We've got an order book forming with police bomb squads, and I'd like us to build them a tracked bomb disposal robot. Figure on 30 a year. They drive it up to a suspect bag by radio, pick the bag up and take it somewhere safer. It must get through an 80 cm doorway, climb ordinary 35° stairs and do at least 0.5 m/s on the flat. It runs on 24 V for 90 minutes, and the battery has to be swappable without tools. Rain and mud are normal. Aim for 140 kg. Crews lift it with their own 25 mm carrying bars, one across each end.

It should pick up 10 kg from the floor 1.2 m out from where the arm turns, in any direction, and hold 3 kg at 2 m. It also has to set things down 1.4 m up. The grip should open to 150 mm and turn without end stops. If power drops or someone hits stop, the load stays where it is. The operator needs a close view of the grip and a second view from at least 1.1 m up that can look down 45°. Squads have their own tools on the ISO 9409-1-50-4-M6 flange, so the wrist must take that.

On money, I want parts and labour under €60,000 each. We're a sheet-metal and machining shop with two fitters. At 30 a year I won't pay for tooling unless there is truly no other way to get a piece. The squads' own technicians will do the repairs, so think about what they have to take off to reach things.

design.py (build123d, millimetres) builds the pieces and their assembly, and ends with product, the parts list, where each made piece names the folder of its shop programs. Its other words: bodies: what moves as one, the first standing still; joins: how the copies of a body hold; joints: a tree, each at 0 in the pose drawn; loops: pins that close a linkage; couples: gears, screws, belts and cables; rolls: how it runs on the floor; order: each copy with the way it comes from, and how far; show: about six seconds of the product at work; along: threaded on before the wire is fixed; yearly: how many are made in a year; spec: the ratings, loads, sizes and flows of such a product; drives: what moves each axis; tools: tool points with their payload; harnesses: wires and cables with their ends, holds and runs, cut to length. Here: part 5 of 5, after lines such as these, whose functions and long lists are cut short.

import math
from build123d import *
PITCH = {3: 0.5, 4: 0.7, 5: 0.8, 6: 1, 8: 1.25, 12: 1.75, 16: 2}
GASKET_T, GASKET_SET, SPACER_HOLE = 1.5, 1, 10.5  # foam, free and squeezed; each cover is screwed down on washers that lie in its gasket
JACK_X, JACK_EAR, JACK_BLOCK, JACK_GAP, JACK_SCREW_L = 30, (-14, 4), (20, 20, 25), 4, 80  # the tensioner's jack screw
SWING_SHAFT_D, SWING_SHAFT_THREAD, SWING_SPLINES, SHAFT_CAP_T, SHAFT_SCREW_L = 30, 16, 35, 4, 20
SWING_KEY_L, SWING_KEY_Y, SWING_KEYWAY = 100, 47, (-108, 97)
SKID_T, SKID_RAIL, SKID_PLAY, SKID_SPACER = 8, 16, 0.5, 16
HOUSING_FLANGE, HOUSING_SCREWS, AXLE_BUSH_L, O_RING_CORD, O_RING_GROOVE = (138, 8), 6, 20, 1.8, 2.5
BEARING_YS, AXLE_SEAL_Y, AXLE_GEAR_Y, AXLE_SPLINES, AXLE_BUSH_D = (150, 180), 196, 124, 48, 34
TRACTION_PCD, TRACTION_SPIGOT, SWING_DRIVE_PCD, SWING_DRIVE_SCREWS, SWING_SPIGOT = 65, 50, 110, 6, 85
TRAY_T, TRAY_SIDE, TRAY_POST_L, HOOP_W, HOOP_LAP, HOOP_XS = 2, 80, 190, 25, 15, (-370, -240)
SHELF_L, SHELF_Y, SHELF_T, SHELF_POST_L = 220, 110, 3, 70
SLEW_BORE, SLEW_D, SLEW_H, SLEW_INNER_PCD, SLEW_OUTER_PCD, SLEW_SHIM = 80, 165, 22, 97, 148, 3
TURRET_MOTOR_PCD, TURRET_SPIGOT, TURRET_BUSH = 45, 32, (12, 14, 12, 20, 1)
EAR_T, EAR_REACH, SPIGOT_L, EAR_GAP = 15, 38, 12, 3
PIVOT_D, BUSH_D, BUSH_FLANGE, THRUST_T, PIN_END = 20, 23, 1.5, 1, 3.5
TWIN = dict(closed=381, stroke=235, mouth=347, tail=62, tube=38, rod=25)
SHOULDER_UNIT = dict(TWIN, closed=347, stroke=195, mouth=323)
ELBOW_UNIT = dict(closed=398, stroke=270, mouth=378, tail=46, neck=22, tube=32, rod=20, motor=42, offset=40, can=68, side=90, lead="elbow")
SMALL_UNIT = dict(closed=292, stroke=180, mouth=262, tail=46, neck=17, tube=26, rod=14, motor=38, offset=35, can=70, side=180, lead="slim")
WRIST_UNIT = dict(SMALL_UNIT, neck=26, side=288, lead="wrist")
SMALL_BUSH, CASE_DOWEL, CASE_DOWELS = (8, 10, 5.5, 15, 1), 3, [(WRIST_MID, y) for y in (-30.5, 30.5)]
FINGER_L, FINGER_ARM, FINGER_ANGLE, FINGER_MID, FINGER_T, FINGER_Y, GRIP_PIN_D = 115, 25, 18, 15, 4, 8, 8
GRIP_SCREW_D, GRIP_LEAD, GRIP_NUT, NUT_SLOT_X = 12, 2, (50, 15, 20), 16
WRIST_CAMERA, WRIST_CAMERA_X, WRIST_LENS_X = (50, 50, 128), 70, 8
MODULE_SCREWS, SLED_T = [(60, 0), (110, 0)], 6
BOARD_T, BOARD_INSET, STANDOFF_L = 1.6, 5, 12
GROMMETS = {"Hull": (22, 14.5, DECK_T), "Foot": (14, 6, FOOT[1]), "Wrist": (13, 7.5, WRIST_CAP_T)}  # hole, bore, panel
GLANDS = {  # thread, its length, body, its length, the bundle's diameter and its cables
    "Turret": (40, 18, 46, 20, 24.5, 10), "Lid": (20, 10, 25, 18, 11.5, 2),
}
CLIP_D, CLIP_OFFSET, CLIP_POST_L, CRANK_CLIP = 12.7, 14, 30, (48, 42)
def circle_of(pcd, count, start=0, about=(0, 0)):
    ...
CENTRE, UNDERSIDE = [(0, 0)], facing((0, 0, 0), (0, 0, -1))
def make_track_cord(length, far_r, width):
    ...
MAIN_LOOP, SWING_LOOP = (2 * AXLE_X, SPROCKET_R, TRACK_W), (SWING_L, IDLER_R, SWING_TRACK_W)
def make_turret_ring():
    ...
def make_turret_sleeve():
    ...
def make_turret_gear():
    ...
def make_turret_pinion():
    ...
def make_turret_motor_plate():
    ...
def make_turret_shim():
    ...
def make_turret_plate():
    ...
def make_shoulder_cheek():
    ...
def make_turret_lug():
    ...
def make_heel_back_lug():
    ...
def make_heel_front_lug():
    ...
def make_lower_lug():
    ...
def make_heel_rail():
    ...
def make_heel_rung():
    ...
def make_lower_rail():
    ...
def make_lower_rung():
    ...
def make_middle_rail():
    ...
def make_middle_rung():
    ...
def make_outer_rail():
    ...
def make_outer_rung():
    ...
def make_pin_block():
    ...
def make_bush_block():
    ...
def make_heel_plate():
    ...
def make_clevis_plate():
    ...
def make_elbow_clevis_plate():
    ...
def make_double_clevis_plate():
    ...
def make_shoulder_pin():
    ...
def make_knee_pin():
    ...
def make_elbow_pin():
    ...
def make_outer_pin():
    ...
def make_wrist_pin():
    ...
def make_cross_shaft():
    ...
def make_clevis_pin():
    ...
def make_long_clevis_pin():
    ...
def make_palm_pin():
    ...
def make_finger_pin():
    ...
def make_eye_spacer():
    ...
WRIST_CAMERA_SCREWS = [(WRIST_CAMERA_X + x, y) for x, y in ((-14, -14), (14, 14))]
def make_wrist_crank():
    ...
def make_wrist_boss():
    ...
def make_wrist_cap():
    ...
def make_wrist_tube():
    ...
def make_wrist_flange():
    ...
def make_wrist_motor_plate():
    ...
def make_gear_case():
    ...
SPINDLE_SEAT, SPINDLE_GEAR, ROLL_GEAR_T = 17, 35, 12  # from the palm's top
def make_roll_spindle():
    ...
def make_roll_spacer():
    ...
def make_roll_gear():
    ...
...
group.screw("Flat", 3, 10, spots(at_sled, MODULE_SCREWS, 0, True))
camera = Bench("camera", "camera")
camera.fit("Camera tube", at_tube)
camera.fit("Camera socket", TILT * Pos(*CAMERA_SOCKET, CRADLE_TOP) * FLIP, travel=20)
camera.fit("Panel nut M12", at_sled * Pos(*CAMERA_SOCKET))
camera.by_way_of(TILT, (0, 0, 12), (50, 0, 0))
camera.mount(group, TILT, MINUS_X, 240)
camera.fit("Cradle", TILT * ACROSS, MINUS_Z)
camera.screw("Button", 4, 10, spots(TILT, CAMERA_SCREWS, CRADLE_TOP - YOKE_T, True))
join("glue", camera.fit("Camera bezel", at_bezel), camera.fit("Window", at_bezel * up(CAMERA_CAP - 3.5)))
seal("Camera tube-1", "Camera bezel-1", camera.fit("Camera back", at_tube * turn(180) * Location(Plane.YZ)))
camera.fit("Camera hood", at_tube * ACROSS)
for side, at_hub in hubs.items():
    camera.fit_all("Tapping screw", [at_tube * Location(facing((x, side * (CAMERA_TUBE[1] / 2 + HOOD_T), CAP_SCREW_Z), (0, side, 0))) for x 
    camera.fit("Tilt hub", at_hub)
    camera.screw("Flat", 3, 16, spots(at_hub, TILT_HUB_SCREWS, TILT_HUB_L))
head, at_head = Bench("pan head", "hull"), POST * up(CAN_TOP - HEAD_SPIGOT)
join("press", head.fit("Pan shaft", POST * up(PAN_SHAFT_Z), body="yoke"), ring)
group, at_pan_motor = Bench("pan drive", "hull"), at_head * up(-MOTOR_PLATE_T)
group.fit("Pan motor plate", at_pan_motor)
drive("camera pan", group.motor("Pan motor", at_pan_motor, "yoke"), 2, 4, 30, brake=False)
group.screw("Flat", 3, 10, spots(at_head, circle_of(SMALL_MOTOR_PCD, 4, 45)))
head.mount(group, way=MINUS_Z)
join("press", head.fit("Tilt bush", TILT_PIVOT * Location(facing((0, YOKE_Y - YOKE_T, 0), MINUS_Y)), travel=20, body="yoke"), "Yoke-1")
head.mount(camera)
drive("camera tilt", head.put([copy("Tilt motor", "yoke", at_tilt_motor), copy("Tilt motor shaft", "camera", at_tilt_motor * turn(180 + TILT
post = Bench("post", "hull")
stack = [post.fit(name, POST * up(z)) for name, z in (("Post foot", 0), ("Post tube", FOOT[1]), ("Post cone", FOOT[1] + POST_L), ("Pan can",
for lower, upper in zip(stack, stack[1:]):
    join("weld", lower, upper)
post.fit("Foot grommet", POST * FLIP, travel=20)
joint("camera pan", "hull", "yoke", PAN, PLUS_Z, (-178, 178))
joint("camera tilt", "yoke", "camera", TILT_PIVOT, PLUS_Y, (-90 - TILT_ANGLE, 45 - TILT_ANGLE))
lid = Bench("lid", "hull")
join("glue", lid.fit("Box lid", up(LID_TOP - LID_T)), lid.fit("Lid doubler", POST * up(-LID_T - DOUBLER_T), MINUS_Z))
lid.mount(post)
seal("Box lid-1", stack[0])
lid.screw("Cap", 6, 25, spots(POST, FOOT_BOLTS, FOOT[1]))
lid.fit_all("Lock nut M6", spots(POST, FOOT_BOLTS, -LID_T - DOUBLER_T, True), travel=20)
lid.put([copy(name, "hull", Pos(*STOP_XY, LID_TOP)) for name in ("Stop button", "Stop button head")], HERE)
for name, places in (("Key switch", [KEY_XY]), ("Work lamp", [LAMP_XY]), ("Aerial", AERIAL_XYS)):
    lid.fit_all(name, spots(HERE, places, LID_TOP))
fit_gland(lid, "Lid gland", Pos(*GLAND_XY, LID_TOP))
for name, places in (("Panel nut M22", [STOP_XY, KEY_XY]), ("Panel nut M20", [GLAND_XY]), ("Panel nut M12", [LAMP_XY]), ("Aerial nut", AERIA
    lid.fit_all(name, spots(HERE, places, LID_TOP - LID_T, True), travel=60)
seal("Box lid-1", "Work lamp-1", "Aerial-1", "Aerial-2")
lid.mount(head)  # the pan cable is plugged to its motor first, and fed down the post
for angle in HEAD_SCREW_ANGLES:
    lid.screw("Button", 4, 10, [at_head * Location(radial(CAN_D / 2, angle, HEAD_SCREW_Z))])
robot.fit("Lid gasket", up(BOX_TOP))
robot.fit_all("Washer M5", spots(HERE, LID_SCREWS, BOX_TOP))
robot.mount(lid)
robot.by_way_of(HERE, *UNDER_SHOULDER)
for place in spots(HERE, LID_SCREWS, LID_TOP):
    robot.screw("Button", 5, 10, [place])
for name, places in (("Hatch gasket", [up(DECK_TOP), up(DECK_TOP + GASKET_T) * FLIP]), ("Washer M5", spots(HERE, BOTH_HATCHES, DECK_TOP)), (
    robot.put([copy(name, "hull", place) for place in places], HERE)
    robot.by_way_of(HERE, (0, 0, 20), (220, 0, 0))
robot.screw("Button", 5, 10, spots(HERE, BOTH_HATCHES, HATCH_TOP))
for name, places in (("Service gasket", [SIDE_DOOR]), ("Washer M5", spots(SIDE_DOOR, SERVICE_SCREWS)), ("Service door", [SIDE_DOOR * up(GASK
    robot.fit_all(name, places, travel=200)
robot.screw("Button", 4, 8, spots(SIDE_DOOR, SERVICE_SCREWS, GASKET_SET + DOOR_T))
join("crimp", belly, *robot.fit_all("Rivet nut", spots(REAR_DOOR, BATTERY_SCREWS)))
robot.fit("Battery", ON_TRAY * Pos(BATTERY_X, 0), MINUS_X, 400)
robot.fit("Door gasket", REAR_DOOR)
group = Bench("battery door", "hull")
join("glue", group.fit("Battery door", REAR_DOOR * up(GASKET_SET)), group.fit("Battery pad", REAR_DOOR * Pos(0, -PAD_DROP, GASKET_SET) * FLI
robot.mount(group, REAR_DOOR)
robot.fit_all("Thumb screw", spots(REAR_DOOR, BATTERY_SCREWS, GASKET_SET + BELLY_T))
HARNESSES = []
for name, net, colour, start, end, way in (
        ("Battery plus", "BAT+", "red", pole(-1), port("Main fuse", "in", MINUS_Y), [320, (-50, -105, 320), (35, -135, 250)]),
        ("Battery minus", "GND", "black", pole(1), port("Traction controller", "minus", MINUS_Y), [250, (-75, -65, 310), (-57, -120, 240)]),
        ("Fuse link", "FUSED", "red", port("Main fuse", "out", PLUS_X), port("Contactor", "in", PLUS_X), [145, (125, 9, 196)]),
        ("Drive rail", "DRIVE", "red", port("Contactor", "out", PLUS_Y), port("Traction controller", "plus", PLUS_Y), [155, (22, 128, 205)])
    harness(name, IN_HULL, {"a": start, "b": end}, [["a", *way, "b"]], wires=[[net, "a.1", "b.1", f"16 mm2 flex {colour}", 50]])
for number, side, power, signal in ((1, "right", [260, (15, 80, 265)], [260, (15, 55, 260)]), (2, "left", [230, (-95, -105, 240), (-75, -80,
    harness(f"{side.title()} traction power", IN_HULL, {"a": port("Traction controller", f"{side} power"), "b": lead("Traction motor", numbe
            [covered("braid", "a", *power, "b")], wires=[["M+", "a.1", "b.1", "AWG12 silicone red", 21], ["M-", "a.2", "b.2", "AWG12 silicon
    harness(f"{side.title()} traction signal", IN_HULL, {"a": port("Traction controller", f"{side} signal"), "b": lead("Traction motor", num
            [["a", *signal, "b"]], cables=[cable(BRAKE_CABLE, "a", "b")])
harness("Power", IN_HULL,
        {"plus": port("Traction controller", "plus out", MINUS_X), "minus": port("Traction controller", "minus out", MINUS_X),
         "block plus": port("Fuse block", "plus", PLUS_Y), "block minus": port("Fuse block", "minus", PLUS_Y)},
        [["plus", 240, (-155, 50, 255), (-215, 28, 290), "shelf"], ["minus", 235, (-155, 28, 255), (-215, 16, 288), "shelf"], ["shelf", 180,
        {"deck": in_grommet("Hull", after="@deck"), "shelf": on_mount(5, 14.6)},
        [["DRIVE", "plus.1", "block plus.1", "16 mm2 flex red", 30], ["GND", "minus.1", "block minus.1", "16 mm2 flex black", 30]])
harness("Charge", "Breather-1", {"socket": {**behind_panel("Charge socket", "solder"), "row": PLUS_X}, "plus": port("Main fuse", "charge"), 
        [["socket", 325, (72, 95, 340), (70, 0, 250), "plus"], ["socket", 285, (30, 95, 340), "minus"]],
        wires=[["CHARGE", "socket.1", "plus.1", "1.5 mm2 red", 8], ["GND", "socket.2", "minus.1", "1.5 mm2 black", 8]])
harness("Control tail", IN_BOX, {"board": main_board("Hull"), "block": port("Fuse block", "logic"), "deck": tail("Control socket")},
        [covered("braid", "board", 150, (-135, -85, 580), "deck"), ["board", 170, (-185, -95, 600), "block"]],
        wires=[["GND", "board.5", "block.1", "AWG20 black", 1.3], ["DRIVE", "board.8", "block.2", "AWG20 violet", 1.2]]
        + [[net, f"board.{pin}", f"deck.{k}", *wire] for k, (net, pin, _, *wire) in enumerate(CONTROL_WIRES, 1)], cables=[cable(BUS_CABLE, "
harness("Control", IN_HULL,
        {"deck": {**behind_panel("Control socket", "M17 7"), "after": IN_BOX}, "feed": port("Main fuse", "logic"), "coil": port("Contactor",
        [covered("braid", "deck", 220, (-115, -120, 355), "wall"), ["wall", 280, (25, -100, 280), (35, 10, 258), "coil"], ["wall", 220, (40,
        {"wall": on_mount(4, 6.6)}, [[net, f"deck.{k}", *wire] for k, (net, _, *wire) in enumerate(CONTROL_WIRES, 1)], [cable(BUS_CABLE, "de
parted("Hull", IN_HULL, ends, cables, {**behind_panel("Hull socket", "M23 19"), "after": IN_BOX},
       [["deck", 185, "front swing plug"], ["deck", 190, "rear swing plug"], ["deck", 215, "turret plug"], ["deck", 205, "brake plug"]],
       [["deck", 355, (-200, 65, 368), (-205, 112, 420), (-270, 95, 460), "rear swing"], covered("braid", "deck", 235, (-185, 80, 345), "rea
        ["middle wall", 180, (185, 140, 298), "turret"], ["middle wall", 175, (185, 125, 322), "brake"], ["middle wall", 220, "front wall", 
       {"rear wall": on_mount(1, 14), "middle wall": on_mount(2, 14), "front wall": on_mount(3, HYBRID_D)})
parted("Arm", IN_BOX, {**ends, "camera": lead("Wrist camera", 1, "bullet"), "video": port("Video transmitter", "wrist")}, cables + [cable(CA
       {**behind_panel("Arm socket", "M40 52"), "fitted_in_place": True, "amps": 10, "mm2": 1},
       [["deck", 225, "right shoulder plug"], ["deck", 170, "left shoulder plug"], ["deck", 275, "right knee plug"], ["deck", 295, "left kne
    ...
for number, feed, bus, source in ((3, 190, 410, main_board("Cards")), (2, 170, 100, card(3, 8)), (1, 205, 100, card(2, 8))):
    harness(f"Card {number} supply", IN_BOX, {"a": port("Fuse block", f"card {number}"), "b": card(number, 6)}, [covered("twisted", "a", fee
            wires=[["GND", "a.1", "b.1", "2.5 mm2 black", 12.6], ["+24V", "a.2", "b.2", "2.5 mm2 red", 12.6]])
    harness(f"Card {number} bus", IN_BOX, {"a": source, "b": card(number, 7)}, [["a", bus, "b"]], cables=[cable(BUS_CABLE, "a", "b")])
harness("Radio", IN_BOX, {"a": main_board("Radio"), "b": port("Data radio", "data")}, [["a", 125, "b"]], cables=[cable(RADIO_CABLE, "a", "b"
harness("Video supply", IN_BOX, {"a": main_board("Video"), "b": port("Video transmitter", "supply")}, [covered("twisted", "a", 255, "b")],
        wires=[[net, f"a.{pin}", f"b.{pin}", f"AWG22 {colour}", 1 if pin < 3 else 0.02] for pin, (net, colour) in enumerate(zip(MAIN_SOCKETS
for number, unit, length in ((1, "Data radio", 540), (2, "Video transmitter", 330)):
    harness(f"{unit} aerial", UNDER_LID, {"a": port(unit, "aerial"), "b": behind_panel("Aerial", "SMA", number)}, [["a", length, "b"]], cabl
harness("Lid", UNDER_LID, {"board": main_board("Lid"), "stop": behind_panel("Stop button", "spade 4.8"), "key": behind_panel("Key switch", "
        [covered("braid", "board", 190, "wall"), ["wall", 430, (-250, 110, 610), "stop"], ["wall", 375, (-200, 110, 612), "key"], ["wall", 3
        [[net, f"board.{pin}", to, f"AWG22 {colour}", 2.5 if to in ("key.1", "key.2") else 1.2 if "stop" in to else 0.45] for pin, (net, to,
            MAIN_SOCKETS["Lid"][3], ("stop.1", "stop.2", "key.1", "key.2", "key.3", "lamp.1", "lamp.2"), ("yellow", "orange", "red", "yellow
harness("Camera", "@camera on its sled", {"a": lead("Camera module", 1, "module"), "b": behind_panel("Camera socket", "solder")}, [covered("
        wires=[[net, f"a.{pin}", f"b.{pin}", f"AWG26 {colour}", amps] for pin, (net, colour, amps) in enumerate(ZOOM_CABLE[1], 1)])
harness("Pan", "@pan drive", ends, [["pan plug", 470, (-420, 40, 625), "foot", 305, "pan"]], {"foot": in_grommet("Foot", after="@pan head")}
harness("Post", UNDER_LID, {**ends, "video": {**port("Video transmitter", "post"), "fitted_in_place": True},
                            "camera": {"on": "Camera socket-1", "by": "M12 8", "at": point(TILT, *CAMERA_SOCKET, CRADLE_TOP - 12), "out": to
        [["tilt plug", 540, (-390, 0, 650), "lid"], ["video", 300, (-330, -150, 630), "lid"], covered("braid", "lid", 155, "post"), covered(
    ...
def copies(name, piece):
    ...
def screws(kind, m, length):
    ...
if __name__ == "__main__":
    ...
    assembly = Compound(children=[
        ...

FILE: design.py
        *copies("Turret ring", make_turret_ring()),  # Turret ring
        *copies("Turret sleeve", make_turret_sleeve()),  # Turret sleeve
        *copies("Turret gear", make_turret_gear()),  # Turret gear
        *copies("Turret pinion", make_turret_pinion()),  # Turret pinion
        *copies("Turret motor plate", make_turret_motor_plate()),  # Turret motor plate
        *copies("Turret shim", make_turret_shim()),  # Turret shim
        *copies("Turret plate", make_turret_plate()),  # Turret plate
        *copies("Shoulder cheek", make_shoulder_cheek()),  # Shoulder cheek
        *copies("Turret lug", make_turret_lug()),  # Turret lug
        *copies("Heel rail", make_heel_rail()),  # Heel rail
        *copies("Heel rung", make_heel_rung()),  # Heel rung
        *copies("Lower rail", make_lower_rail()),  # Lower rail
        *copies("Lower rung", make_lower_rung()),  # Lower rung
        *copies("Middle rail", make_middle_rail()),  # Middle rail
        *copies("Middle rung", make_middle_rung()),  # Middle rung
        *copies("Outer rail", make_outer_rail()),  # Outer rail
        *copies("Outer rung", make_outer_rung()),  # Outer rung
        *copies("Pin block", make_pin_block()),  # Pin block
        *copies("Bush block", make_bush_block()),  # Bush block
        *copies("Heel plate", make_heel_plate()),  # Heel plate
        *copies("Heel back lug", make_heel_back_lug()),  # Heel back lug
        *copies("Heel front lug", make_heel_front_lug()),  # Heel front lug
        *copies("Lower lug", make_lower_lug()),  # Lower lug
        *copies("Clevis plate", make_clevis_plate()),  # Clevis plate
        *copies("Elbow clevis plate", make_elbow_clevis_plate()),  # Elbow clevis plate
        *copies("Double clevis plate", make_double_clevis_plate()),  # Double clevis plate
        *copies("Shoulder pin", make_shoulder_pin()),  # Shoulder pin
        *copies("Knee pin", make_knee_pin()),  # Knee pin
        *copies("Elbow pin", make_elbow_pin()),  # Elbow pin
        *copies("Outer pin", make_outer_pin()),  # Outer pin
        *copies("Wrist pin", make_wrist_pin()),  # Wrist pin
        *copies("Cross shaft", make_cross_shaft()),  # Cross shaft
        *copies("Clevis pin", make_clevis_pin()),  # Clevis pin
        *copies("Long clevis pin", make_long_clevis_pin()),  # Long clevis pin
        *copies("Palm pin", make_palm_pin()),  # Palm pin
        *copies("Finger pin", make_finger_pin()),  # Finger pin
        *copies("Eye spacer", make_eye_spacer()),  # Eye spacer
        *copies("Wrist crank", make_wrist_crank()),  # Wrist crank
        *copies("Wrist boss", make_wrist_boss()),  # Wrist boss
        *copies("Wrist cap", make_wrist_cap()),  # Wrist cap
        *copies("Wrist tube", make_wrist_tube()),  # Wrist tube
        *copies("Wrist flange", make_wrist_flange()),  # Wrist flange
        *copies("Wrist motor plate", make_wrist_motor_plate()),  # Wrist motor plate
        *copies("Gear case", make_gear_case()),  # Gear case
        *copies("Roll spindle", make_roll_spindle()),  # Roll spindle
        *copies("Roll spacer", make_roll_spacer()),  # Roll spacer
        *copies("Roll gear", make_roll_gear()),  # Roll gear
        *copies("Roll pinion", make_roll_pinion()),  # Roll pinion
        *copies("Grip screw", make_grip_screw()),  # Grip screw
        *copies("Grip nut", make_grip_nut()),  # Grip nut

        *copies("Palm", make_palm()),  # Palm
        *copies("Finger", make_finger()),  # Finger
        *copies("Guide link", make_guide_link()),  # Guide link
        *copies("Jaw carrier", make_jaw_carrier()),  # Jaw carrier
        *copies("Jaw", make_jaw()),  # Jaw
        *copies("Jaw pad", make_jaw_pad()),  # Jaw pad
        *copies("Screw strap", make_screw_strap()),  # Screw strap
        *copies("Wrist hood", make_wrist_hood()),  # Wrist hood
        *copies("Post foot", make_post_foot()),  # Post foot
        *copies("Post tube", make_post_tube()),  # Post tube
        *copies("Post cone", make_post_cone()),  # Post cone
        *copies("Pan can", make_pan_can()),  # Pan can
        *copies("Pan head", make_pan_head()),  # Pan head
        *copies("Pan motor plate", make_pan_motor_plate()),  # Pan motor plate
        *copies("Pan shaft", make_pan_shaft()),  # Pan shaft
        *copies("Yoke", make_yoke()),  # Yoke
        *copies("Cradle", make_cradle()),  # Cradle
        *copies("Tilt hub", make_tilt_hub()),  # Tilt hub
        *copies("Tilt pin", make_tilt_pin()),  # Tilt pin
        *copies("Camera tube", make_camera_tube()),  # Camera tube
        *copies("Camera bezel", make_camera_bezel()),  # Camera bezel
        *copies("Camera back", make_camera_back()),  # Camera back
        *copies("Camera sled", make_camera_sled()),  # Camera sled
        *copies("Camera hood", make_camera_hood()),  # Camera hood
        *copies("Servo card", make_servo_card()),  # Servo card
        *copies("Main board", make_main_board()),  # Main board
        *copies("Tapping screw", make_tapping_screw()),  # Tapping screw
        *copies("Main track cord", make_track_cord(*MAIN_LOOP)),  # Main track cord
        *copies("Swing track cord", make_track_cord(*SWING_LOOP)),  # Swing track cord
        *copies("Rivet nut", make_rivet_nut()),  # Rivet nut
        *copies("Thumb screw", make_thumb_screw()),  # Thumb screw
        *copies("Shaft screw", make_screw("Button", SWING_SHAFT_THREAD, SHAFT_SCREW_L)),  # Shaft screw
        *copies("Washer M12", make_ring(24, 13, 2.5)),  # Washer M12
        *copies("Washer M8", make_ring(16, 8.4, 1.6)),  # Washer M8
        *copies("Washer M5", make_ring(10, 5.3, GASKET_SET)),  # Washer M5
        *copies("Nut M4", make_hexagon(7, 3.2, 4)),  # Nut M4
        *copies("O-ring", make_o_ring()),  # O-ring
        *copies("Shelf post", make_standoff(6, 10, SHELF_POST_L, 9)),  # Shelf post
        *copies("Battery post", make_standoff(6, 10, TRAY_POST_L, 9)),  # Battery post
        *copies("Lock nut M12", make_hexagon(18, 10.8, 12, 3.6)),  # Lock nut M12
        *copies("Lock nut M5", make_hexagon(8, 4.7, 5, 1.5)),  # Lock nut M5
        *copies("Lock nut M6", make_hexagon(10, 5.2, 6, 1.8)),  # Lock nut M6
        *copies("Lock nut M8", make_hexagon(13, 6.8, 8, 2.4)),  # Lock nut M8
        *copies("Toe pin", make_dowel(GRIP_PIN_D, 24)),  # Toe pin
        *copies("Dowel 6x12", make_dowel(6, 12)),  # Dowel 6x12
        *copies("Dowel 3x10", make_dowel(3, 10)),  # Dowel 3x10
        *copies("Skid spacer", make_ring(18, 8.4, SKID_SPACER)),  # Skid spacer
        *copies("Board post", make_standoff(3, 5.5, STANDOFF_L, 6)),  # Board post
        *copies("Circlip 8", make_shaft_clip(8)),  # Circlip 8
        *copies("Circlip 12", make_shaft_clip(12)),  # Circlip 12
        *copies("Circlip 15", make_shaft_clip(15)),  # Circlip 15
        *copies("Circlip 20", make_shaft_clip(20)),  # Circlip 20
        *copies("Circlip 25", make_shaft_clip(25)),  # Circlip 25
        *copies("Circlip 40", make_shaft_clip(40)),  # Circlip 40
        *copies("Bore circlip 32", make_bore_clip(32)),  # Bore circlip 32
        *copies("Bore circlip 42", make_bore_clip(42)),  # Bore circlip 42
        *copies("Bore circlip 62", make_bore_clip(62)),  # Bore circlip 62
        *copies("Key 8x100", make_key(8, SWING_KEY_L)),  # Key 8x100
        *copies("Key 8x12", make_key(8, ROLL_GEAR_T, Rectangle)),  # Key 8x12
        *copies("Bearing 6002 inner", make_inner_ring("6002")),  # Bearing 6002 inner
        *copies("Bearing 6002 outer", make_outer_ring("6002")),  # Bearing 6002 outer
        *copies("Bearing 3905 inner", make_inner_ring("3905")),  # Bearing 3905 inner
        *copies("Bearing 3905 outer", make_outer_ring("3905")),  # Bearing 3905 outer
        *copies("Bearing 6908 inner", make_inner_ring("6908")),  # Bearing 6908 inner
        *copies("Bearing 6908 outer", make_outer_ring("6908")),  # Bearing 6908 outer
        *copies("Slewing bearing outer", make_slewing_outer()),  # Slewing bearing outer
        *copies("Slewing bearing inner", make_slewing_inner()),  # Slewing bearing inner
        *copies("Thrust bearing", make_ring(26, 12.05, 4)),  # Thrust bearing
        *copies("Axle bush", make_flanged_bush(SWING_SHAFT_D, AXLE_BUSH_D, AXLE_BUSH_L + BUSH_FLANGE, 42, BUSH_FLANGE)),  # Axle bush
        *copies("Pivot bush", make_flanged_bush(PIVOT_D, BUSH_D, EAR_T + BUSH_FLANGE, 30, BUSH_FLANGE)),  # Pivot bush
        *copies("Tilt bush", make_flanged_bush(*SMALL_BUSH)),  # Tilt bush
        *copies("Roll bush", make_flanged_bush(*SMALL_BUSH)),  # Roll bush
        *copies("Turret bush", make_flanged_bush(*TURRET_BUSH)),  # Turret bush
        *copies("Thrust washer", make_ring(28, PIVOT_D + 0.1, THRUST_T)),  # Thrust washer
        *copies("Shaft seal", make_shaft_seal()),  # Shaft seal
        *copies("V-ring", make_v_ring()),  # V-ring
        *copies("Hull grommet", make_grommet(*GROMMETS["Hull"])),  # Hull grommet
        *copies("Foot grommet", make_grommet(*GROMMETS["Foot"])),  # Foot grommet
        *copies("Wrist grommet", make_grommet(*GROMMETS["Wrist"])),  # Wrist grommet
        *copies("Turret gland", make_gland(*GLANDS["Turret"])),  # Turret gland
        *copies("Turret gland grommet", make_gland_grommet(*GLANDS["Turret"])),  # Turret gland grommet
        *copies("Lid gland", make_gland(*GLANDS["Lid"])),  # Lid gland
        *copies("Lid gland grommet", make_gland_grommet(*GLANDS["Lid"])),  # Lid gland grommet
        *copies("Cable clip", make_cable_clip()),  # Cable clip
        *copies("Clip post", make_standoff(5, 10, CLIP_POST_L, 8)),  # Clip post
        *copies("Tie mount", make_tie_mount()),  # Tie mount
        *copies("Traction motor", make_gear_motor("traction")),  # Traction motor
        *copies("Traction motor shaft", make_gear_motor_shaft("traction")),  # Traction motor shaft
        *copies("Turret motor", make_gear_motor("turret")),  # Turret motor
        *copies("Turret motor shaft", make_gear_motor_shaft("turret")),  # Turret motor shaft
        *copies("Roll motor", make_gear_motor("roll")),  # Roll motor
        *copies("Roll motor shaft", make_gear_motor_shaft("roll")),  # Roll motor shaft
        *copies("Grip motor", make_gear_motor("small")),  # Grip motor
        *copies("Grip motor shaft", make_gear_motor_shaft("small")),  # Grip motor shaft
        *copies("Pan motor", make_gear_motor("small")),  # Pan motor
        *copies("Pan motor shaft", make_gear_motor_shaft("small")),  # Pan motor shaft
        *copies("Swing drive", make_swing_drive()),  # Swing drive
        *copies("Swing drive hub", make_swing_drive_hub()),  # Swing drive hub
        *copies("Tilt motor", make_tilt_motor()),  # Tilt motor
        *copies("Tilt motor shaft", make_tilt_motor_shaft()),  # Tilt motor shaft
        *copies("Twin actuator", make_twin_actuator()),  # Twin actuator
        *copies("Twin actuator rod", make_actuator_rod(TWIN)),  # Twin actuator rod
        *copies("Right shoulder actuator", make_shoulder_actuator(1)),  # Right shoulder actuator
        *copies("Right shoulder actuator rod", make_actuator_rod(SHOULDER_UNIT)),  # Right shoulder actuator rod
        *copies("Left shoulder actuator", make_shoulder_actuator(-1)),  # Left shoulder actuator
        *copies("Left shoulder actuator rod", make_actuator_rod(SHOULDER_UNIT)),  # Left shoulder actuator rod
        *copies("Elbow actuator", make_actuator(**ELBOW_UNIT)),  # Elbow actuator
        *copies("Elbow actuator rod", make_actuator_rod(ELBOW_UNIT)),  # Elbow actuator rod
        *copies("Small actuator", make_actuator(**SMALL_UNIT)),  # Small actuator
        *copies("Small actuator rod", make_actuator_rod(SMALL_UNIT)),  # Small actuator rod
        *copies("Wrist actuator", make_actuator(**WRIST_UNIT)),  # Wrist actuator
        *copies("Wrist actuator rod", make_actuator_rod(WRIST_UNIT)),  # Wrist actuator rod
        *copies("Camera module", make_camera_module()),  # Camera module
        *copies("Window", make_window()),  # Window
        *copies("Wrist camera", make_wrist_camera()),  # Wrist camera
        *copies("Battery", make_battery()),  # Battery
        *copies("Battery dock", make_battery_dock()),  # Battery dock
        *copies("Traction controller", make_unit("Traction controller")),  # Traction controller
        *copies("Contactor", make_unit("Contactor")),  # Contactor
        *copies("Main fuse", make_unit("Main fuse")),  # Main fuse
        *copies("Fuse block", make_unit("Fuse block")),  # Fuse block
        *copies("Data radio", make_unit("Data radio")),  # Data radio
        *copies("Video transmitter", make_unit("Video transmitter")),  # Video transmitter
        *copies("Stop button", make_panel_part("Stop button")),  # Stop button
        *copies("Stop button head", make_stop_head()),  # Stop button head
        *copies("Key switch", make_panel_part("Key switch")),  # Key switch
        *copies("Work lamp", make_panel_part("Work lamp")),  # Work lamp
        *copies("Aerial", make_panel_part("Aerial")),  # Aerial
        *copies("Panel nut M22", make_hexagon(27, 5, 22)),  # Panel nut M22
        *copies("Panel nut M20", make_hexagon(24, 5, 20)),  # Panel nut M20
        *copies("Panel nut M25", make_hexagon(30, 5, 25)),  # Panel nut M25
        *copies("Panel nut M40", make_hexagon(46, 5, 40)),  # Panel nut M40
        *copies("Arm socket", make_panel_part("Arm socket")),  # Arm socket
        *copies("Hull socket", make_panel_part("Hull socket")),  # Hull socket
        *copies("Control socket", make_panel_part("Control socket")),  # Control socket
        *copies("Camera socket", make_panel_part("Camera socket")),  # Camera socket
        *copies("Charge socket", make_panel_part("Charge socket")),  # Charge socket
        *copies("Breather", make_panel_part("Breather")),  # Breather
        *copies("Panel nut M12", make_hexagon(17, 5, 12)),  # Panel nut M12
        *copies("Aerial nut", make_hexagon(9, 2, 6.35)),  # Aerial nut
        *screws("Button", 3, 6),  # Button screw M3x6
        *screws("Button", 4, 8),  # Button screw M4x8
        *screws("Button", 4, 10),  # Button screw M4x10
        *screws("Button", 4, 12),  # Button screw M4x12
        *screws("Button", 5, 10),  # Button screw M5x10
        *screws("Button", 5, 12),  # Button screw M5x12
        *screws("Button", 5, 16),  # Button screw M5x16
        *screws("Button", 5, 25),  # Button screw M5x25
        *screws("Button", 6, 12),  # Button screw M6x12
        *screws("Button", 6, 20),  # Button screw M6x20
        *screws("Button", 8, 20),  # Button screw M8x20
        *screws("Button", 8, 75),  # Button screw M8x75
        *screws("Hexagon", 8, JACK_SCREW_L),  # Hexagon screw M8x80
        *screws("Cap", 4, 20),  # Cap screw M4x20
        *screws("Cap", 4, 40),  # Cap screw M4x40
        *screws("Cap", 5, 25),  # Cap screw M5x25
        *screws("Cap", 5, 30),  # Cap screw M5x30
        *screws("Cap", 5, 65),  # Cap screw M5x65
        *screws("Cap", 6, 12),  # Cap screw M6x12
        *screws("Cap", 6, 20),  # Cap screw M6x20
        *screws("Cap", 6, 25),  # Cap screw M6x25
        *screws("Cap", 6, 55),  # Cap screw M6x55
        *screws("Cap", 8, 20),  # Cap screw M8x20
        *screws("Cap", 8, 35),  # Cap screw M8x35
        *screws("Flat", 3, 10),  # Flat screw M3x10
        *screws("Flat", 3, 16),  # Flat screw M3x16
        *screws("Flat", 6, 16),  # Flat screw M6x16
        *screws("Flat", 8, 20),  # Flat screw M8x20
        *screws("Set", 3, 4),  # Set screw M3x4
        *screws("Set", 4, 6),  # Set screw M4x6
        *screws("Set", 4, 10),  # Set screw M4x10
        *screws("Set", 5, 6),  # Set screw M5x6
        *screws("Set", 6, 6),  # Set screw M6x6
        *screws("Set", 6, 12),  # Set screw M6x12
    ])

# ================================================================ the product
AL_5052, AL_6061, AL_7075 = "aluminium 5052-H32", "aluminium 6061-T6", "aluminium 7075-T6"
CR_MO, S235, SS_304, BRONZE = "alloy steel 42CrMo4", "mild steel S235", "stainless steel 304", "phosphor bronze"
RUBBER, TRACK_RUBBER, FOAM, CAST_NYLON, NYLON, ACETAL, FR4 = "rubber EPDM", "rubber NR", "foam", "PA6", "PA12", "acetal (POM)", "FR4"  # the foam is closed-cell EPDM sponge
PAINT, ANODISED, PALE, GREY, BARE = "#1f2220 paint", "#1c1c1e anodised aluminium", "#a9c4cf anodised aluminium", "#55585c paint", "aluminium"
BLACKENED, PLATED, NICKEL, STAINLESS, TREAD, PLASTIC, MASK = "blackened steel", "zinc steel", "nickel plated steel", "stainless steel", "black rubber", "black plastic", "green plastic"
STANDARDS = {"Cap": "ISO4762", "Button": "ISO7380", "Flat": "ISO10642", "Set": "ISO4026", "Hexagon": "ISO4017"}

SLEWING = "bolted crossed roller bearing 80 x 165 x 22, static 50.9 kN"
TRACTION_MOTOR = "planetary gear motor 80 mm, 24 V 500 W, 43:1, 70 rpm off load, 60 N m, with spring brake and encoder"
SWING_MOTOR = "self-locking worm gear motor 24 V 190 W, 1800:1, 1.7 rpm off load, 550 N m at 1 rpm, hollow shaft 30, with slip clutch at 750 N m and angle sensor"
TURRET_MOTOR = "planetary gear motor 56 mm, 24 V 60 W, 300:1, 8.5 rpm, 32 N m, long shaft, with brake and absolute sensor"
ROLL_MOTOR = "planetary gear motor 32 mm, 24 V 30 W, 200:1, 15 rpm, 8 N m, long keyed shaft, with no-back lock and absolute multi-turn sensor"
GRIP_MOTOR = "planetary gear motor 32 mm, 24 V 45 W, 100:1, 60 rpm off load, 4.5 N m, with absolute multi-turn sensor"
PAN_MOTOR = "planetary gear motor 32 mm, 24 V 6 W, 720:1, 5 rpm, 2 N m, with absolute sensor on its output"
TILT_MOTOR = "self-locking worm gear motor 24 V 6 W, 3.5 rpm, 3.5 N m, 58 x 40, with absolute sensor on its output"
ACTUATOR = "electric linear actuator 24 V {} W, {} N at {} mm/s, {} mm/s off load, stroke {stroke}, closed {closed}, 20% duty, self-locking, with potentiometer"
TWIN_ACTUATOR, SHOULDER_ACTUATOR = [ACTUATOR.format(150, 6000, 5.5, 9, **unit) for unit in (TWIN, SHOULDER_UNIT)]
ELBOW_ACTUATOR = ACTUATOR.format(150, 5000, 6.5, 11, **ELBOW_UNIT)
SMALL_ACTUATOR = ACTUATOR.format(90, 3500, 5.5, 9, **SMALL_UNIT)
WRIST_ACTUATOR = SMALL_ACTUATOR + ", socket at the rear"
STOP_BUTTON = "one-piece emergency stop switch 22 mm with legend disc and blade tabs, latching, 1 NC, 24 V 3 A, sealed, IP65"


def made(folder, material, finish, **words):
    return {"folder": folder, "material": material, "finish": finish, **words}


def bought(name, material, finish, grams=None, **words):
    return {"bought": name, "material": material, "finish": finish, **({"grams": grams} if grams else {}), **words}


def circlip(name):
    return bought(name, "spring steel", "blackened spring steel", flexible=True)


def grommet(name):
    return bought("cable grommet for hole {}, cable {}, panel {}".format(*GROMMETS[name]), "rubber", TREAD)


def gland(name, grams):
    d, length, *_, count = GLANDS[name]
    unit = f"cable gland M{d} x 1.5 with a sealing grommet for {count} cables, IP68"
    return {f"{name} gland": bought(unit, "PA6", PLASTIC, grams, threads=stud(d, 1.5, 0, -length)), f"{name} gland grommet": bought(unit, "rubber", TREAD)}


def panel_nut(d):
    return bought(f"panel nut M{d} x 1.5", "PA6", PLASTIC, threads=stud(d, 1.5, 0, 5, False))


def deck_socket(name, size, contacts, grams):
    return bought(f"circular panel socket {size}, {contacts} crimp contacts, with its seal", "zinc alloy", "chrome", grams, threads=stud(*PANEL_PARTS[name][2], 0, -15))


def bush(size):
    return bought(f"flanged plain bush {size}, plastic", "filled pa6 with solid lubricant", "dark grey plastic")


def thread(m, start, end):
    return {"male": False, "d": m, "pitch": PITCH[m], "from": start, "to": end}


def holes(m, points, z0, z1):
    return [thread(m, (x, y, z0), (x, y, z1)) for x, y in points]


def stud(d, pitch, z0, z1, male=True):
    return [{"male": male, "d": d, "pitch": pitch, "from": (0, 0, z0), "to": (0, 0, z1)}]


def face_threads(kind):
    pcd, m, depth = GEAR_MOTORS[kind][3]
    return holes(m, circle_of(pcd, 4, 45), 0, -depth)


product = {
    "name": "Tracked bomb disposal robot",
    "yearly": 30,
    "pieces": {
        "Hull side right": made("hull_side_right", AL_5052, PAINT),
        "Hull side left": made("hull_side_left", AL_5052, PAINT),
        "Keel bar": made("keel_bar", AL_6061, PAINT),
        "Battery door": made("battery_door", AL_5052, PAINT),
        "Door gasket": made("door_gasket", FOAM, TREAD),
        "Service door": made("service_door", AL_5052, PAINT),
        "Service gasket": made("service_gasket", FOAM, TREAD),
        "Belly": made("belly", AL_5052, PAINT),
        "Hull rim": made("hull_rim", AL_6061, PAINT),
        "Floor bar": made("floor_bar", AL_6061, PAINT),
        "Power shelf": made("power_shelf", AL_6061, BARE),
        "Battery shelf": made("battery_shelf", AL_5052, BARE),
        "Battery hoop": made("battery_hoop", AL_5052, BARE),
        "Battery pad": made("battery_pad", FOAM, TREAD),
        "Deck": made("deck", AL_6061, PAINT),
        "Skirt right": made("skirt_right", AL_5052, PAINT),
        "Skirt left": made("skirt_left", AL_5052, PAINT),
        "Hatch": made("hatch", AL_5052, PALE),
        "Hatch gasket": made("hatch_gasket", FOAM, TREAD),
        "Box side": made("box_side", AL_5052, PAINT),
        "Box front": made("box_front", AL_5052, PAINT),
        "Box rear": made("box_rear", AL_5052, PAINT),
        "Box frame": made("box_frame", AL_5052, PAINT),
        "Lid gasket": made("lid_gasket", FOAM, TREAD),
        "Box lid": made("box_lid", AL_5052, PAINT),
        "Lid doubler": made("lid_doubler", AL_6061, BARE),
        "Axle housing": made("axle_housing", AL_6061, ANODISED),
        "Bearing sleeve": made("bearing_sleeve", AL_6061, BARE),
        "Inner sleeve": made("inner_sleeve", AL_6061, BARE),
        "Axle collar": made("axle_collar", AL_6061, BARE),
        "Axle": made("axle", AL_7075, ANODISED),
        "Sprocket disc": made("sprocket_disc", AL_6061, ANODISED),
        "Sprocket rim": made("sprocket_rim", AL_5052, ANODISED),
        "Sprocket dish": made("sprocket_dish", AL_5052, ANODISED),
        "Main track": made("main_track", TRACK_RUBBER, TREAD),
        "Swing track": made("swing_track", TRACK_RUBBER, TREAD),
        "Axle gear": made("axle_gear", CR_MO, BLACKENED),
        "Traction pinion": made("traction_pinion", CR_MO, BLACKENED),
        "Drive plate": made("drive_plate", AL_6061, BARE),
        "Pillar": made("pillar", AL_6061, BARE),
        "Swing shaft": made("swing_shaft", CR_MO, NICKEL),
        "Swing hub": made("swing_hub", CR_MO, NICKEL),
        "Shaft cap": made("shaft_cap", AL_6061, ANODISED),
        "Swing arm": made("swing_arm", AL_6061, ANODISED),
        "Swing guard": made("swing_guard", AL_5052, PAINT),
        "Swing skid": made("swing_skid", ACETAL, PLASTIC),
        "Idler": made("idler", CAST_NYLON, PLASTIC),
        "Road wheel": made("road_wheel", CAST_NYLON, PLASTIC),
        "Idler stub": made("idler_stub", CR_MO, PLATED),
        "Road wheel stub": made("road_wheel_stub", CR_MO, PLATED),
        "Return stub": made("return_stub", CR_MO, PLATED),
        "Tensioner pad": made("tensioner_pad", AL_6061, PAINT),
        "Tensioner slide": made("tensioner_slide", AL_6061, ANODISED),
        "Jack block": made("jack_block", AL_6061, PAINT),
        "Turret ring": made("turret_ring", AL_6061, ANODISED),
        "Turret sleeve": made("turret_sleeve", AL_6061, BARE),
        "Turret gear": made("turret_gear", CR_MO, BLACKENED),
        "Turret pinion": made("turret_pinion", CR_MO, BLACKENED),
        "Turret motor plate": made("turret_motor_plate", AL_6061, BARE),
        "Turret shim": made("turret_shim", AL_6061, BARE),
        "Turret plate": made("turret_plate", AL_6061, PAINT),
        "Shoulder cheek": made("shoulder_cheek", AL_6061, PAINT),
        "Turret lug": made("turret_lug", AL_6061, PAINT),
        "Heel rail": made("heel_rail", AL_6061, PAINT),
        "Heel rung": made("heel_rung", AL_6061, PAINT),
        "Lower rail": made("lower_rail", AL_6061, PAINT),
        "Lower rung": made("lower_rung", AL_6061, PAINT),
        "Middle rail": made("middle_rail", AL_6061, PAINT),
        "Middle rung": made("middle_rung", AL_6061, PAINT),
        "Outer rail": made("outer_rail", AL_6061, PAINT),
        "Outer rung": made("outer_rung", AL_6061, PAINT),
        "Pin block": made("pin_block", AL_6061, PAINT),
        "Bush block": made("bush_block", AL_6061, PAINT),
        "Heel plate": made("heel_plate", AL_6061, PAINT),
        "Heel back lug": made("heel_back_lug", AL_6061, PAINT),
        "Heel front lug": made("heel_front_lug", AL_6061, PAINT),
        "Lower lug": made("lower_lug", AL_6061, PAINT),
        "Clevis plate": made("clevis_plate", AL_6061, PAINT),
        "Elbow clevis plate": made("elbow_clevis_plate", AL_6061, PAINT),
        "Double clevis plate": made("double_clevis_plate", AL_6061, PAINT),
        "Shoulder pin": made("shoulder_pin", CR_MO, NICKEL),
        "Knee pin": made("knee_pin", CR_MO, NICKEL),
        "Elbow pin": made("elbow_pin", CR_MO, NICKEL),
        "Outer pin": made("outer_pin", CR_MO, NICKEL),
        "Wrist pin": made("wrist_pin", CR_MO, NICKEL),
        "Cross shaft": made("cross_shaft", CR_MO, NICKEL),
        "Clevis pin": made("clevis_pin", CR_MO, NICKEL),
        "Long clevis pin": made("long_clevis_pin", CR_MO, NICKEL),
        "Palm pin": made("palm_pin", CR_MO, NICKEL),
        "Finger pin": made("finger_pin", CR_MO, NICKEL),
        "Eye spacer": made("eye_spacer", AL_6061, ANODISED),
        "Wrist crank": made("wrist_crank", AL_6061, PAINT),
        "Wrist boss": made("wrist_boss", AL_6061, PAINT),
        "Wrist cap": made("wrist_cap", AL_6061, PAINT),
        "Wrist tube": made("wrist_tube", AL_6061, PAINT),
        "Wrist flange": made("wrist_flange", AL_6061, PAINT),
        "Wrist motor plate": made("wrist_motor_plate", AL_6061, ANODISED),
        "Gear case": made("gear_case", AL_6061, ANODISED),
        "Roll spindle": made("roll_spindle", AL_7075, ANODISED),
        "Roll spacer": made("roll_spacer", AL_6061, BARE),
        "Roll gear": made("roll_gear", CR_MO, BLACKENED),
        "Roll pinion": made("roll_pinion", CR_MO, BLACKENED),
        "Grip screw": made("grip_screw", CR_MO, NICKEL, threads=stud(GRIP_SCREW_D, GRIP_LEAD, *GRIP_THREAD)),
        "Grip nut": made("grip_nut", BRONZE, BRONZE, threads=[{**thread(GRIP_SCREW_D, (0, -GRIP_NUT[2] / 2, 0), (0, GRIP_NUT[2] / 2, 0)), "pitch": GRIP_LEAD}]),
        "Palm": made("palm", AL_6061, ANODISED),
        "Finger": made("finger", SS_304, GREY),
        "Guide link": made("guide_link", SS_304, GREY),
        "Jaw carrier": made("jaw_carrier", AL_6061, ANODISED),
        "Jaw": made("jaw", S235, PAINT),
        "Jaw pad": made("jaw_pad", RUBBER, TREAD),
        "Screw strap": made("screw_strap", SS_304, GREY),
        "Wrist hood": made("wrist_hood", AL_5052, PAINT),
        "Post foot": made("post_foot", AL_6061, PAINT),
        "Post tube": made("post_tube", AL_6061, PAINT),
        "Post cone": made("post_cone", AL_6061, PAINT),
        "Pan can": made("pan_can", AL_6061, PAINT),
        "Pan head": made("pan_head", AL_6061, ANODISED),
        "Pan motor plate": made("pan_motor_plate", AL_6061, BARE),
        "Pan shaft": made("pan_shaft", AL_7075, ANODISED),
        "Yoke": made("yoke", AL_5052, PAINT),
        "Cradle": made("cradle", AL_5052, PAINT),
        "Tilt hub": made("tilt_hub", AL_6061, ANODISED),
        "Tilt pin": made("tilt_pin", SS_304, STAINLESS),
        "Camera tube": made("camera_tube", AL_6061, PAINT),
        "Camera bezel": made("camera_bezel", NYLON, PLASTIC),
        "Camera back": made("camera_back", NYLON, PLASTIC),
        "Camera sled": made("camera_sled", AL_6061, BARE),
        "Camera hood": made("camera_hood", AL_5052, PAINT),
        "Servo card": made("servo_card", FR4, MASK),
        "Main board": made("main_board", FR4, MASK),
        "Tapping screw": {"bought": "TAPPING 2.9x13"},
        "Main track cord": bought("endless aramid cord ply 76 x 1.2, 2055 long, dipped for rubber", "aramid fabric", "yellow fabric", 215),
        "Swing track cord": bought("endless aramid cord ply 56 x 1.2, 1471 long, dipped for rubber", "aramid fabric", "yellow fabric", 114),
        "Rivet nut": bought("closed blind rivet nut M5, flat head", SS_304, STAINLESS, threads=holes(5, CENTRE, GASKET_SET, GASKET_SET - 13)),
        "Thumb screw": bought("knurled thumb screw DIN 464 M5 x 12", "steel", BLACKENED, threads=stud(5, PITCH[5], 0, -12)),
        "Shaft screw": bought("button head socket screw M16 x 20, 10.9", "steel", BLACKENED, threads=stud(SWING_SHAFT_THREAD, PITCH[SWING_SHAFT_THREAD], 0, -SHAFT_SCREW_L)),
        "Washer M12": {"bought": "ISO7089 M12", "finish": BLACKENED},
        "Washer M8": {"bought": "ISO7089 M8", "finish": BLACKENED},
        "Washer M5": {"bought": "ISO7089 M5"},
        "Nut M4": {"bought": "ISO4032 M4", "finish": BLACKENED},
        "O-ring": {"bought": "ORING 30x1.8"},
        "Shelf post": bought("hexagon standoff M6 x 70, male-female", AL_6061, BARE, 16, threads=holes(6, CENTRE, SHELF_POST_L, SHELF_POST_L - 12) + stud(6, 1, 0, -9)),
        "Battery post": bought("hexagon standoff M6 x 190, male-female", AL_6061, BARE, 44, threads=holes(6, CENTRE, TRAY_POST_L, TRAY_POST_L - 12) + stud(6, 1, 0, -9)),
        "Lock nut M12": {"bought": "ISO7040 M12", "finish": BLACKENED},
        "Lock nut M5": {"bought": "ISO7040 M5", "finish": BLACKENED},
        "Lock nut M6": {"bought": "ISO7040 M6"},
        "Lock nut M8": {"bought": "ISO7040 M8"},
        "Toe pin": {"bought": "ISO2338 8x24"},
        "Dowel 6x12": {"bought": "ISO2338 6x12"},
        "Dowel 3x10": {"bought": "ISO2338 3x10"},
        "Skid spacer": bought("round spacer 18 x 8.4 x 16", AL_6061, ANODISED),
        "Board post": bought("hexagon standoff M3 x 12, male-female", "brass", "brass", 2.6, threads=holes(3, CENTRE, STANDOFF_L, 5) + stud(3, 0.5, 0, -6)),
        "Circlip 8": circlip("shaft circlip DIN 471 8 x 0.8"),
        "Circlip 12": circlip("shaft circlip DIN 471 12 x 1"),
        "Circlip 15": circlip("shaft circlip DIN 471 15 x 1"),
        "Circlip 20": circlip("shaft circlip DIN 471 20 x 1.2"),
        "Circlip 25": circlip("shaft circlip DIN 471 25 x 1.2"),
        "Circlip 40": circlip("shaft circlip DIN 471 40 x 1.75"),
        "Bore circlip 32": circlip("bore circlip DIN 472 32 x 1.2"),
        "Bore circlip 42": circlip("bore circlip DIN 472 42 x 1.75"),
        "Bore circlip 62": circlip("bore circlip DIN 472 62 x 2"),
        "Key 8x100": bought("parallel key DIN6885 A 8 x 7 x 100, steel C45", "steel C45", "bright steel"),
        "Key 8x12": bought("parallel key DIN6885 B 8 x 7 x 12, steel C45", "steel C45", "bright steel"),
        "Bearing 6002 inner": {"bought": "BEARING 6002"},
        "Bearing 6002 outer": {"bought": "BEARING 6002"},
        "Bearing 3905 inner": bought("double row angular contact ball bearing 3905-2RS, 25 x 42 x 13", "bearing steel", "ground steel", 24),
        "Bearing 3905 outer": bought("double row angular contact ball bearing 3905-2RS, 25 x 42 x 13", "bearing steel", "ground steel", 40),
        "Bearing 6908 inner": bought("ball bearing 6908-2RS, 40 x 62 x 12", "bearing steel", "ground steel", 40),
        "Bearing 6908 outer": bought("ball bearing 6908-2RS, 40 x 62 x 12", "bearing steel", "ground steel", 72),
        "Slewing bearing outer": bought(SLEWING, "bearing steel", "ground steel", 1479),
        "Slewing bearing inner": bought(SLEWING, "bearing steel", "ground steel", 1121, threads=holes(5, circle_of(SLEW_INNER_PCD, 10), SLEW_H, 0)),
        "Thrust bearing": bought("needle thrust bearing AXK 1226 with two AS washers", "bearing steel", "ground steel", 9),
        "Axle bush": bush("30 x 34 x 21.5, flange 42"),
        "Pivot bush": bush("20 x 23 x 16.5, flange 30"),
        "Tilt bush": bush("8 x 10 x 5.5, flange 15"),
        "Roll bush": bush("8 x 10 x 5.5, flange 15"),
        "Turret bush": bush("12 x 14 x 12, flange 20"),
        "Thrust washer": bought("shim washer DIN 988 20 x 28 x 1", SS_304, STAINLESS),
        "Shaft seal": bought("rotary shaft seal 45 x 62 x 8, type A, nbr", "rubber", TREAD, 25),
        "V-ring": bought("V-ring seal VA 180, nbr", "rubber", TREAD),
        "Hull grommet": grommet("Hull"),
        "Foot grommet": grommet("Foot"),
        "Wrist grommet": grommet("Wrist"),
        **gland("Turret", 60),
        **gland("Lid", 12),
        "Cable clip": bought("nylon cable clamp for 12.7 mm, M5", "PA6", PLASTIC),
        "Clip post": bought("spacer post M5 x 30, 10 across flats, male-female", "steel", BLACKENED, 18, threads=holes(5, CENTRE, CLIP_POST_L, 5) + stud(5, 0.8, 0, -8)),
        "Tie mount": bought("self-adhesive cable tie mount 20 x 20", "PA6", PLASTIC),
        "Traction motor": bought(TRACTION_MOTOR, "steel", PAINT, 4370, threads=face_threads("traction")),
        "Traction motor shaft": bought(TRACTION_MOTOR, "steel", "steel", 130),
        "Turret motor": bought(TURRET_MOTOR, "steel", PAINT, 1650, threads=face_threads("turret")),
        "Turret motor shaft": bought(TURRET_MOTOR, "steel", "steel", 60),
        "Roll motor": bought(ROLL_MOTOR, "steel", PAINT, 360, threads=face_threads("roll")),
        "Roll motor shaft": bought(ROLL_MOTOR, "steel", "steel", 12),
        "Grip motor": bought(GRIP_MOTOR, "steel", PAINT, 330, threads=face_threads("small")),
        "Grip motor shaft": bought(GRIP_MOTOR, "steel", "steel", 12),
        "Pan motor": bought(PAN_MOTOR, "steel", PAINT, 350, threads=face_threads("small")),
        "Pan motor shaft": bought(PAN_MOTOR, "steel", "steel", 12),
        "Swing drive": bought(SWING_MOTOR, "aluminium and steel", "grey paint", 7100, threads=holes(8, circle_of(SWING_DRIVE_PCD, SWING_DRIVE_SCREWS), 0, -14)),
        "Swing drive hub": bought(SWING_MOTOR, "steel", "steel", 940, threads=[thread(6, (SWING_SLEEVE_D / 2, 0, 7), (18, 0, 7))]),
        "Tilt motor": bought(TILT_MOTOR, "zinc alloy", PAINT, 390),
        "Tilt motor shaft": bought(TILT_MOTOR, "steel", "steel", 19),
        "Twin actuator": bought(TWIN_ACTUATOR, "aluminium and steel", PAINT, 1650),
        "Twin actuator rod": bought(TWIN_ACTUATOR, "stainless steel", "chrome", 660),
        "Right shoulder actuator": bought(SHOULDER_ACTUATOR + ", right hand", "aluminium and steel", PAINT, 1650),
        "Right shoulder actuator rod": bought(SHOULDER_ACTUATOR + ", right hand", "stainless steel", "chrome", 600),
        "Left shoulder actuator": bought(SHOULDER_ACTUATOR + ", left hand", "aluminium and steel", PAINT, 1650),
        "Left shoulder actuator rod": bought(SHOULDER_ACTUATOR + ", left hand", "stainless steel", "chrome", 600),
        "Elbow actuator": bought(ELBOW_ACTUATOR, "aluminium and steel", PAINT, 1200),
        "Elbow actuator rod": bought(ELBOW_ACTUATOR, "stainless steel", "chrome", 450),
        "Small actuator": bought(SMALL_ACTUATOR, "aluminium and steel", PAINT, 800),
        "Small actuator rod": bought(SMALL_ACTUATOR, "stainless steel", "chrome", 230),
        "Wrist actuator": bought(WRIST_ACTUATOR, "aluminium and steel", PAINT, 800),
        "Wrist actuator rod": bought(WRIST_ACTUATOR, "stainless steel", "chrome", 230),
        "Camera module": bought("zoom block camera 12 V 4 W with RS-485 control", "steel and glass", "grey paint", 230, threads=holes(3, MODULE_SCREWS, 0, 6)),
        "Window": bought("window glass 54 x 3", "glass", "clear"),
        "Wrist camera": bought("sealed bullet camera 12 V 3 W, IP66", "aluminium", PAINT, 320, threads=holes(4, [(x - WRIST_CAMERA_X, y) for x, y in WRIST_CAMERA_SCREWS], 0, -8)
                               + [thread(4, (WRIST_CAMERA[0] / 2, 0, -z), (WRIST_CAMERA[0] / 2 - 8, 0, -z)) for z in WRIST_HOOD_SCREWS]),
        "Battery": bought("slide-in LiFePO4 battery 25.6 V 38 Ah, 80 A, with grip, BMS protection, fuse and thermistor", "ABS and cells", "dark grey plastic", 8800),
        "Battery dock": bought("blind-mate battery dock, two poles, 100 A, with insulating boots on its studs", "PA6", PLASTIC, 140),
        "Traction controller": bought("two-channel DC motor controller 24 V 2 x 40 A with CAN, encoder inputs and brake outputs", "aluminium", "blue paint", 520),
        "Contactor": bought("DC contactor 100 A, coil 24 V 0.2 A, with a 60 A return diode across its contacts", "PA6", "black plastic", 190),
        "Main fuse": bought("fuse holder 32 V with a bolt-down fuse 50 A and two fused taps, 3 A and 10 A", "PA6", "black plastic", 60),
        "Fuse block": bought("blade fuse block 32 V with negative bus, 3 x 15 A and 1 x 3 A", "PA6", "black plastic", 140),
        "Data radio": bought("data radio modem 12 V 3 W, 900 MHz", "aluminium", "aluminium", 90),
        "Video transmitter": bought("two-channel video transmitter 12 V 5 W with camera supply outputs and an RS-485 feed-through", "aluminium", "aluminium", 110),
        "Stop button": bought(STOP_BUTTON, "PA6", "white plastic", 45, threads=stud(22, 1.5, 0, -14)),
        "Stop button head": bought(STOP_BUTTON, "PA6", "red plastic", 14),
        "Key switch": bought("panel key switch 22 mm, off, on and spring-return reset, 24 V 3 A, sealed, IP65", "zinc alloy", "chrome", 58, threads=stud(22, 1.5, 0, -14)),
        "Work lamp": bought("LED work lamp 12 V 5 W on a hollow M12 stud", "aluminium", PAINT, 210, threads=stud(12, 1, 0, -14)),
        "Aerial": bought("stub aerial with SMA bulkhead socket", "ABS", PLASTIC, 14, threads=stud(6.35, 0.7, 0, -11)),
        "Panel nut M22": bought("panel nut M22 x 1.5", "PA6", "grey plastic", threads=stud(22, 1.5, 0, 5, False)),
        "Panel nut M20": panel_nut(20),
        "Panel nut M25": panel_nut(25),
        "Panel nut M40": panel_nut(40),
        "Arm socket": deck_socket("Arm socket", "M40", 52, 150),
        "Hull socket": deck_socket("Hull socket", "M23", 19, 55),
        "Control socket": deck_socket("Control socket", "M17", 7, 30),
        "Camera socket": bought("M12 panel socket, 8 pins, solder cups", "brass", "chrome", 14, threads=stud(12, 1, 0, -9)),
        "Charge socket": bought("M12 power panel socket, 12 A, solder cups, sealed, with screw cap", "brass", BLACKENED, 20, threads=stud(12, 1, 0, -10)),
        "Breather": bought("membrane vent M12 x 1 with its seal", "PA6", PLASTIC, threads=stud(12, 1, 0, -10)),
        "Panel nut M12": bought("panel nut M12 x 1", "steel", "zinc steel", threads=stud(12, 1, 0, 5, False)),
        "Aerial nut": bought("SMA panel nut 1/4-36", "brass", "brass", threads=stud(6.35, 0.7, 0, 2, False)),

        **{name: {"bought": f"{STANDARDS[kind]} M{m}x{length}", "finish": BLACKENED} for name, (kind, m, length) in SCREWS.items()},
    },
    "bodies": BODIES,
    "joins": JOINS,
    "joints": JOINTS,
    "loops": LOOPS,
    "couples": COUPLES,
    "drives": DRIVES,
    # Load chart, kept by the main board from the joints' angles and the shoulder's current: 10 kg to 1.4 m from the turret's axis and 3.5 kg
    # at the full 2.3 m, half of what tips the robot sideways; 10 kg at any reach ahead with the front swing arms down.
    # From the same angles it stops the turret before a lowered arm meets the box, and the elbow before the gripper meets the arm.
    "tools": [{"on": "Palm-1", "at": point(PALM_FRAME, 0, 0, KNUCKLE[1] + JAW_LINE[2][1]), "payload_kg": 10}],
    # The rims roll on the inside of the main tracks, which lie on the floor
    "rolls": {"along": PLUS_X, "wheels": [["right track", RIMS[SPROCKETS[1, -1, "main"]]], ["left track", RIMS[SPROCKETS[-1, 1, "main"]]]]},
    "harnesses": HARNESSES,
    "order": robot.steps,
    "show": [
        {"move": {"roll": 400, "front swing": 60, "rear swing": 60, "camera pan": -25, "turret": -25}, "seconds": 1.5},
        {"move": {"shoulder": 32, "knee": 38, "elbow": 25, "outer link": -30, "wrist pitch": -65, "wrist roll": 15, "jaws": JAWS_OPEN, "camera tilt": 12}, "seconds": 2},
        {"move": {"jaws": JAWS_SHUT / 2}, "seconds": 0.8},
        {"move": {"shoulder": 0, "knee": 20, "elbow": 20, "outer link": -25, "wrist pitch": -105, "wrist roll": -165, "camera tilt": -10}, "seconds": 1.5},
        {"move": {"roll": 0, "turret": 50, "camera pan": 35, "rear swing": 0}, "seconds": 1.5},
    ],
    "spec": {"grams": 140000, "volts": 24, "run_hours": 1.5},
}
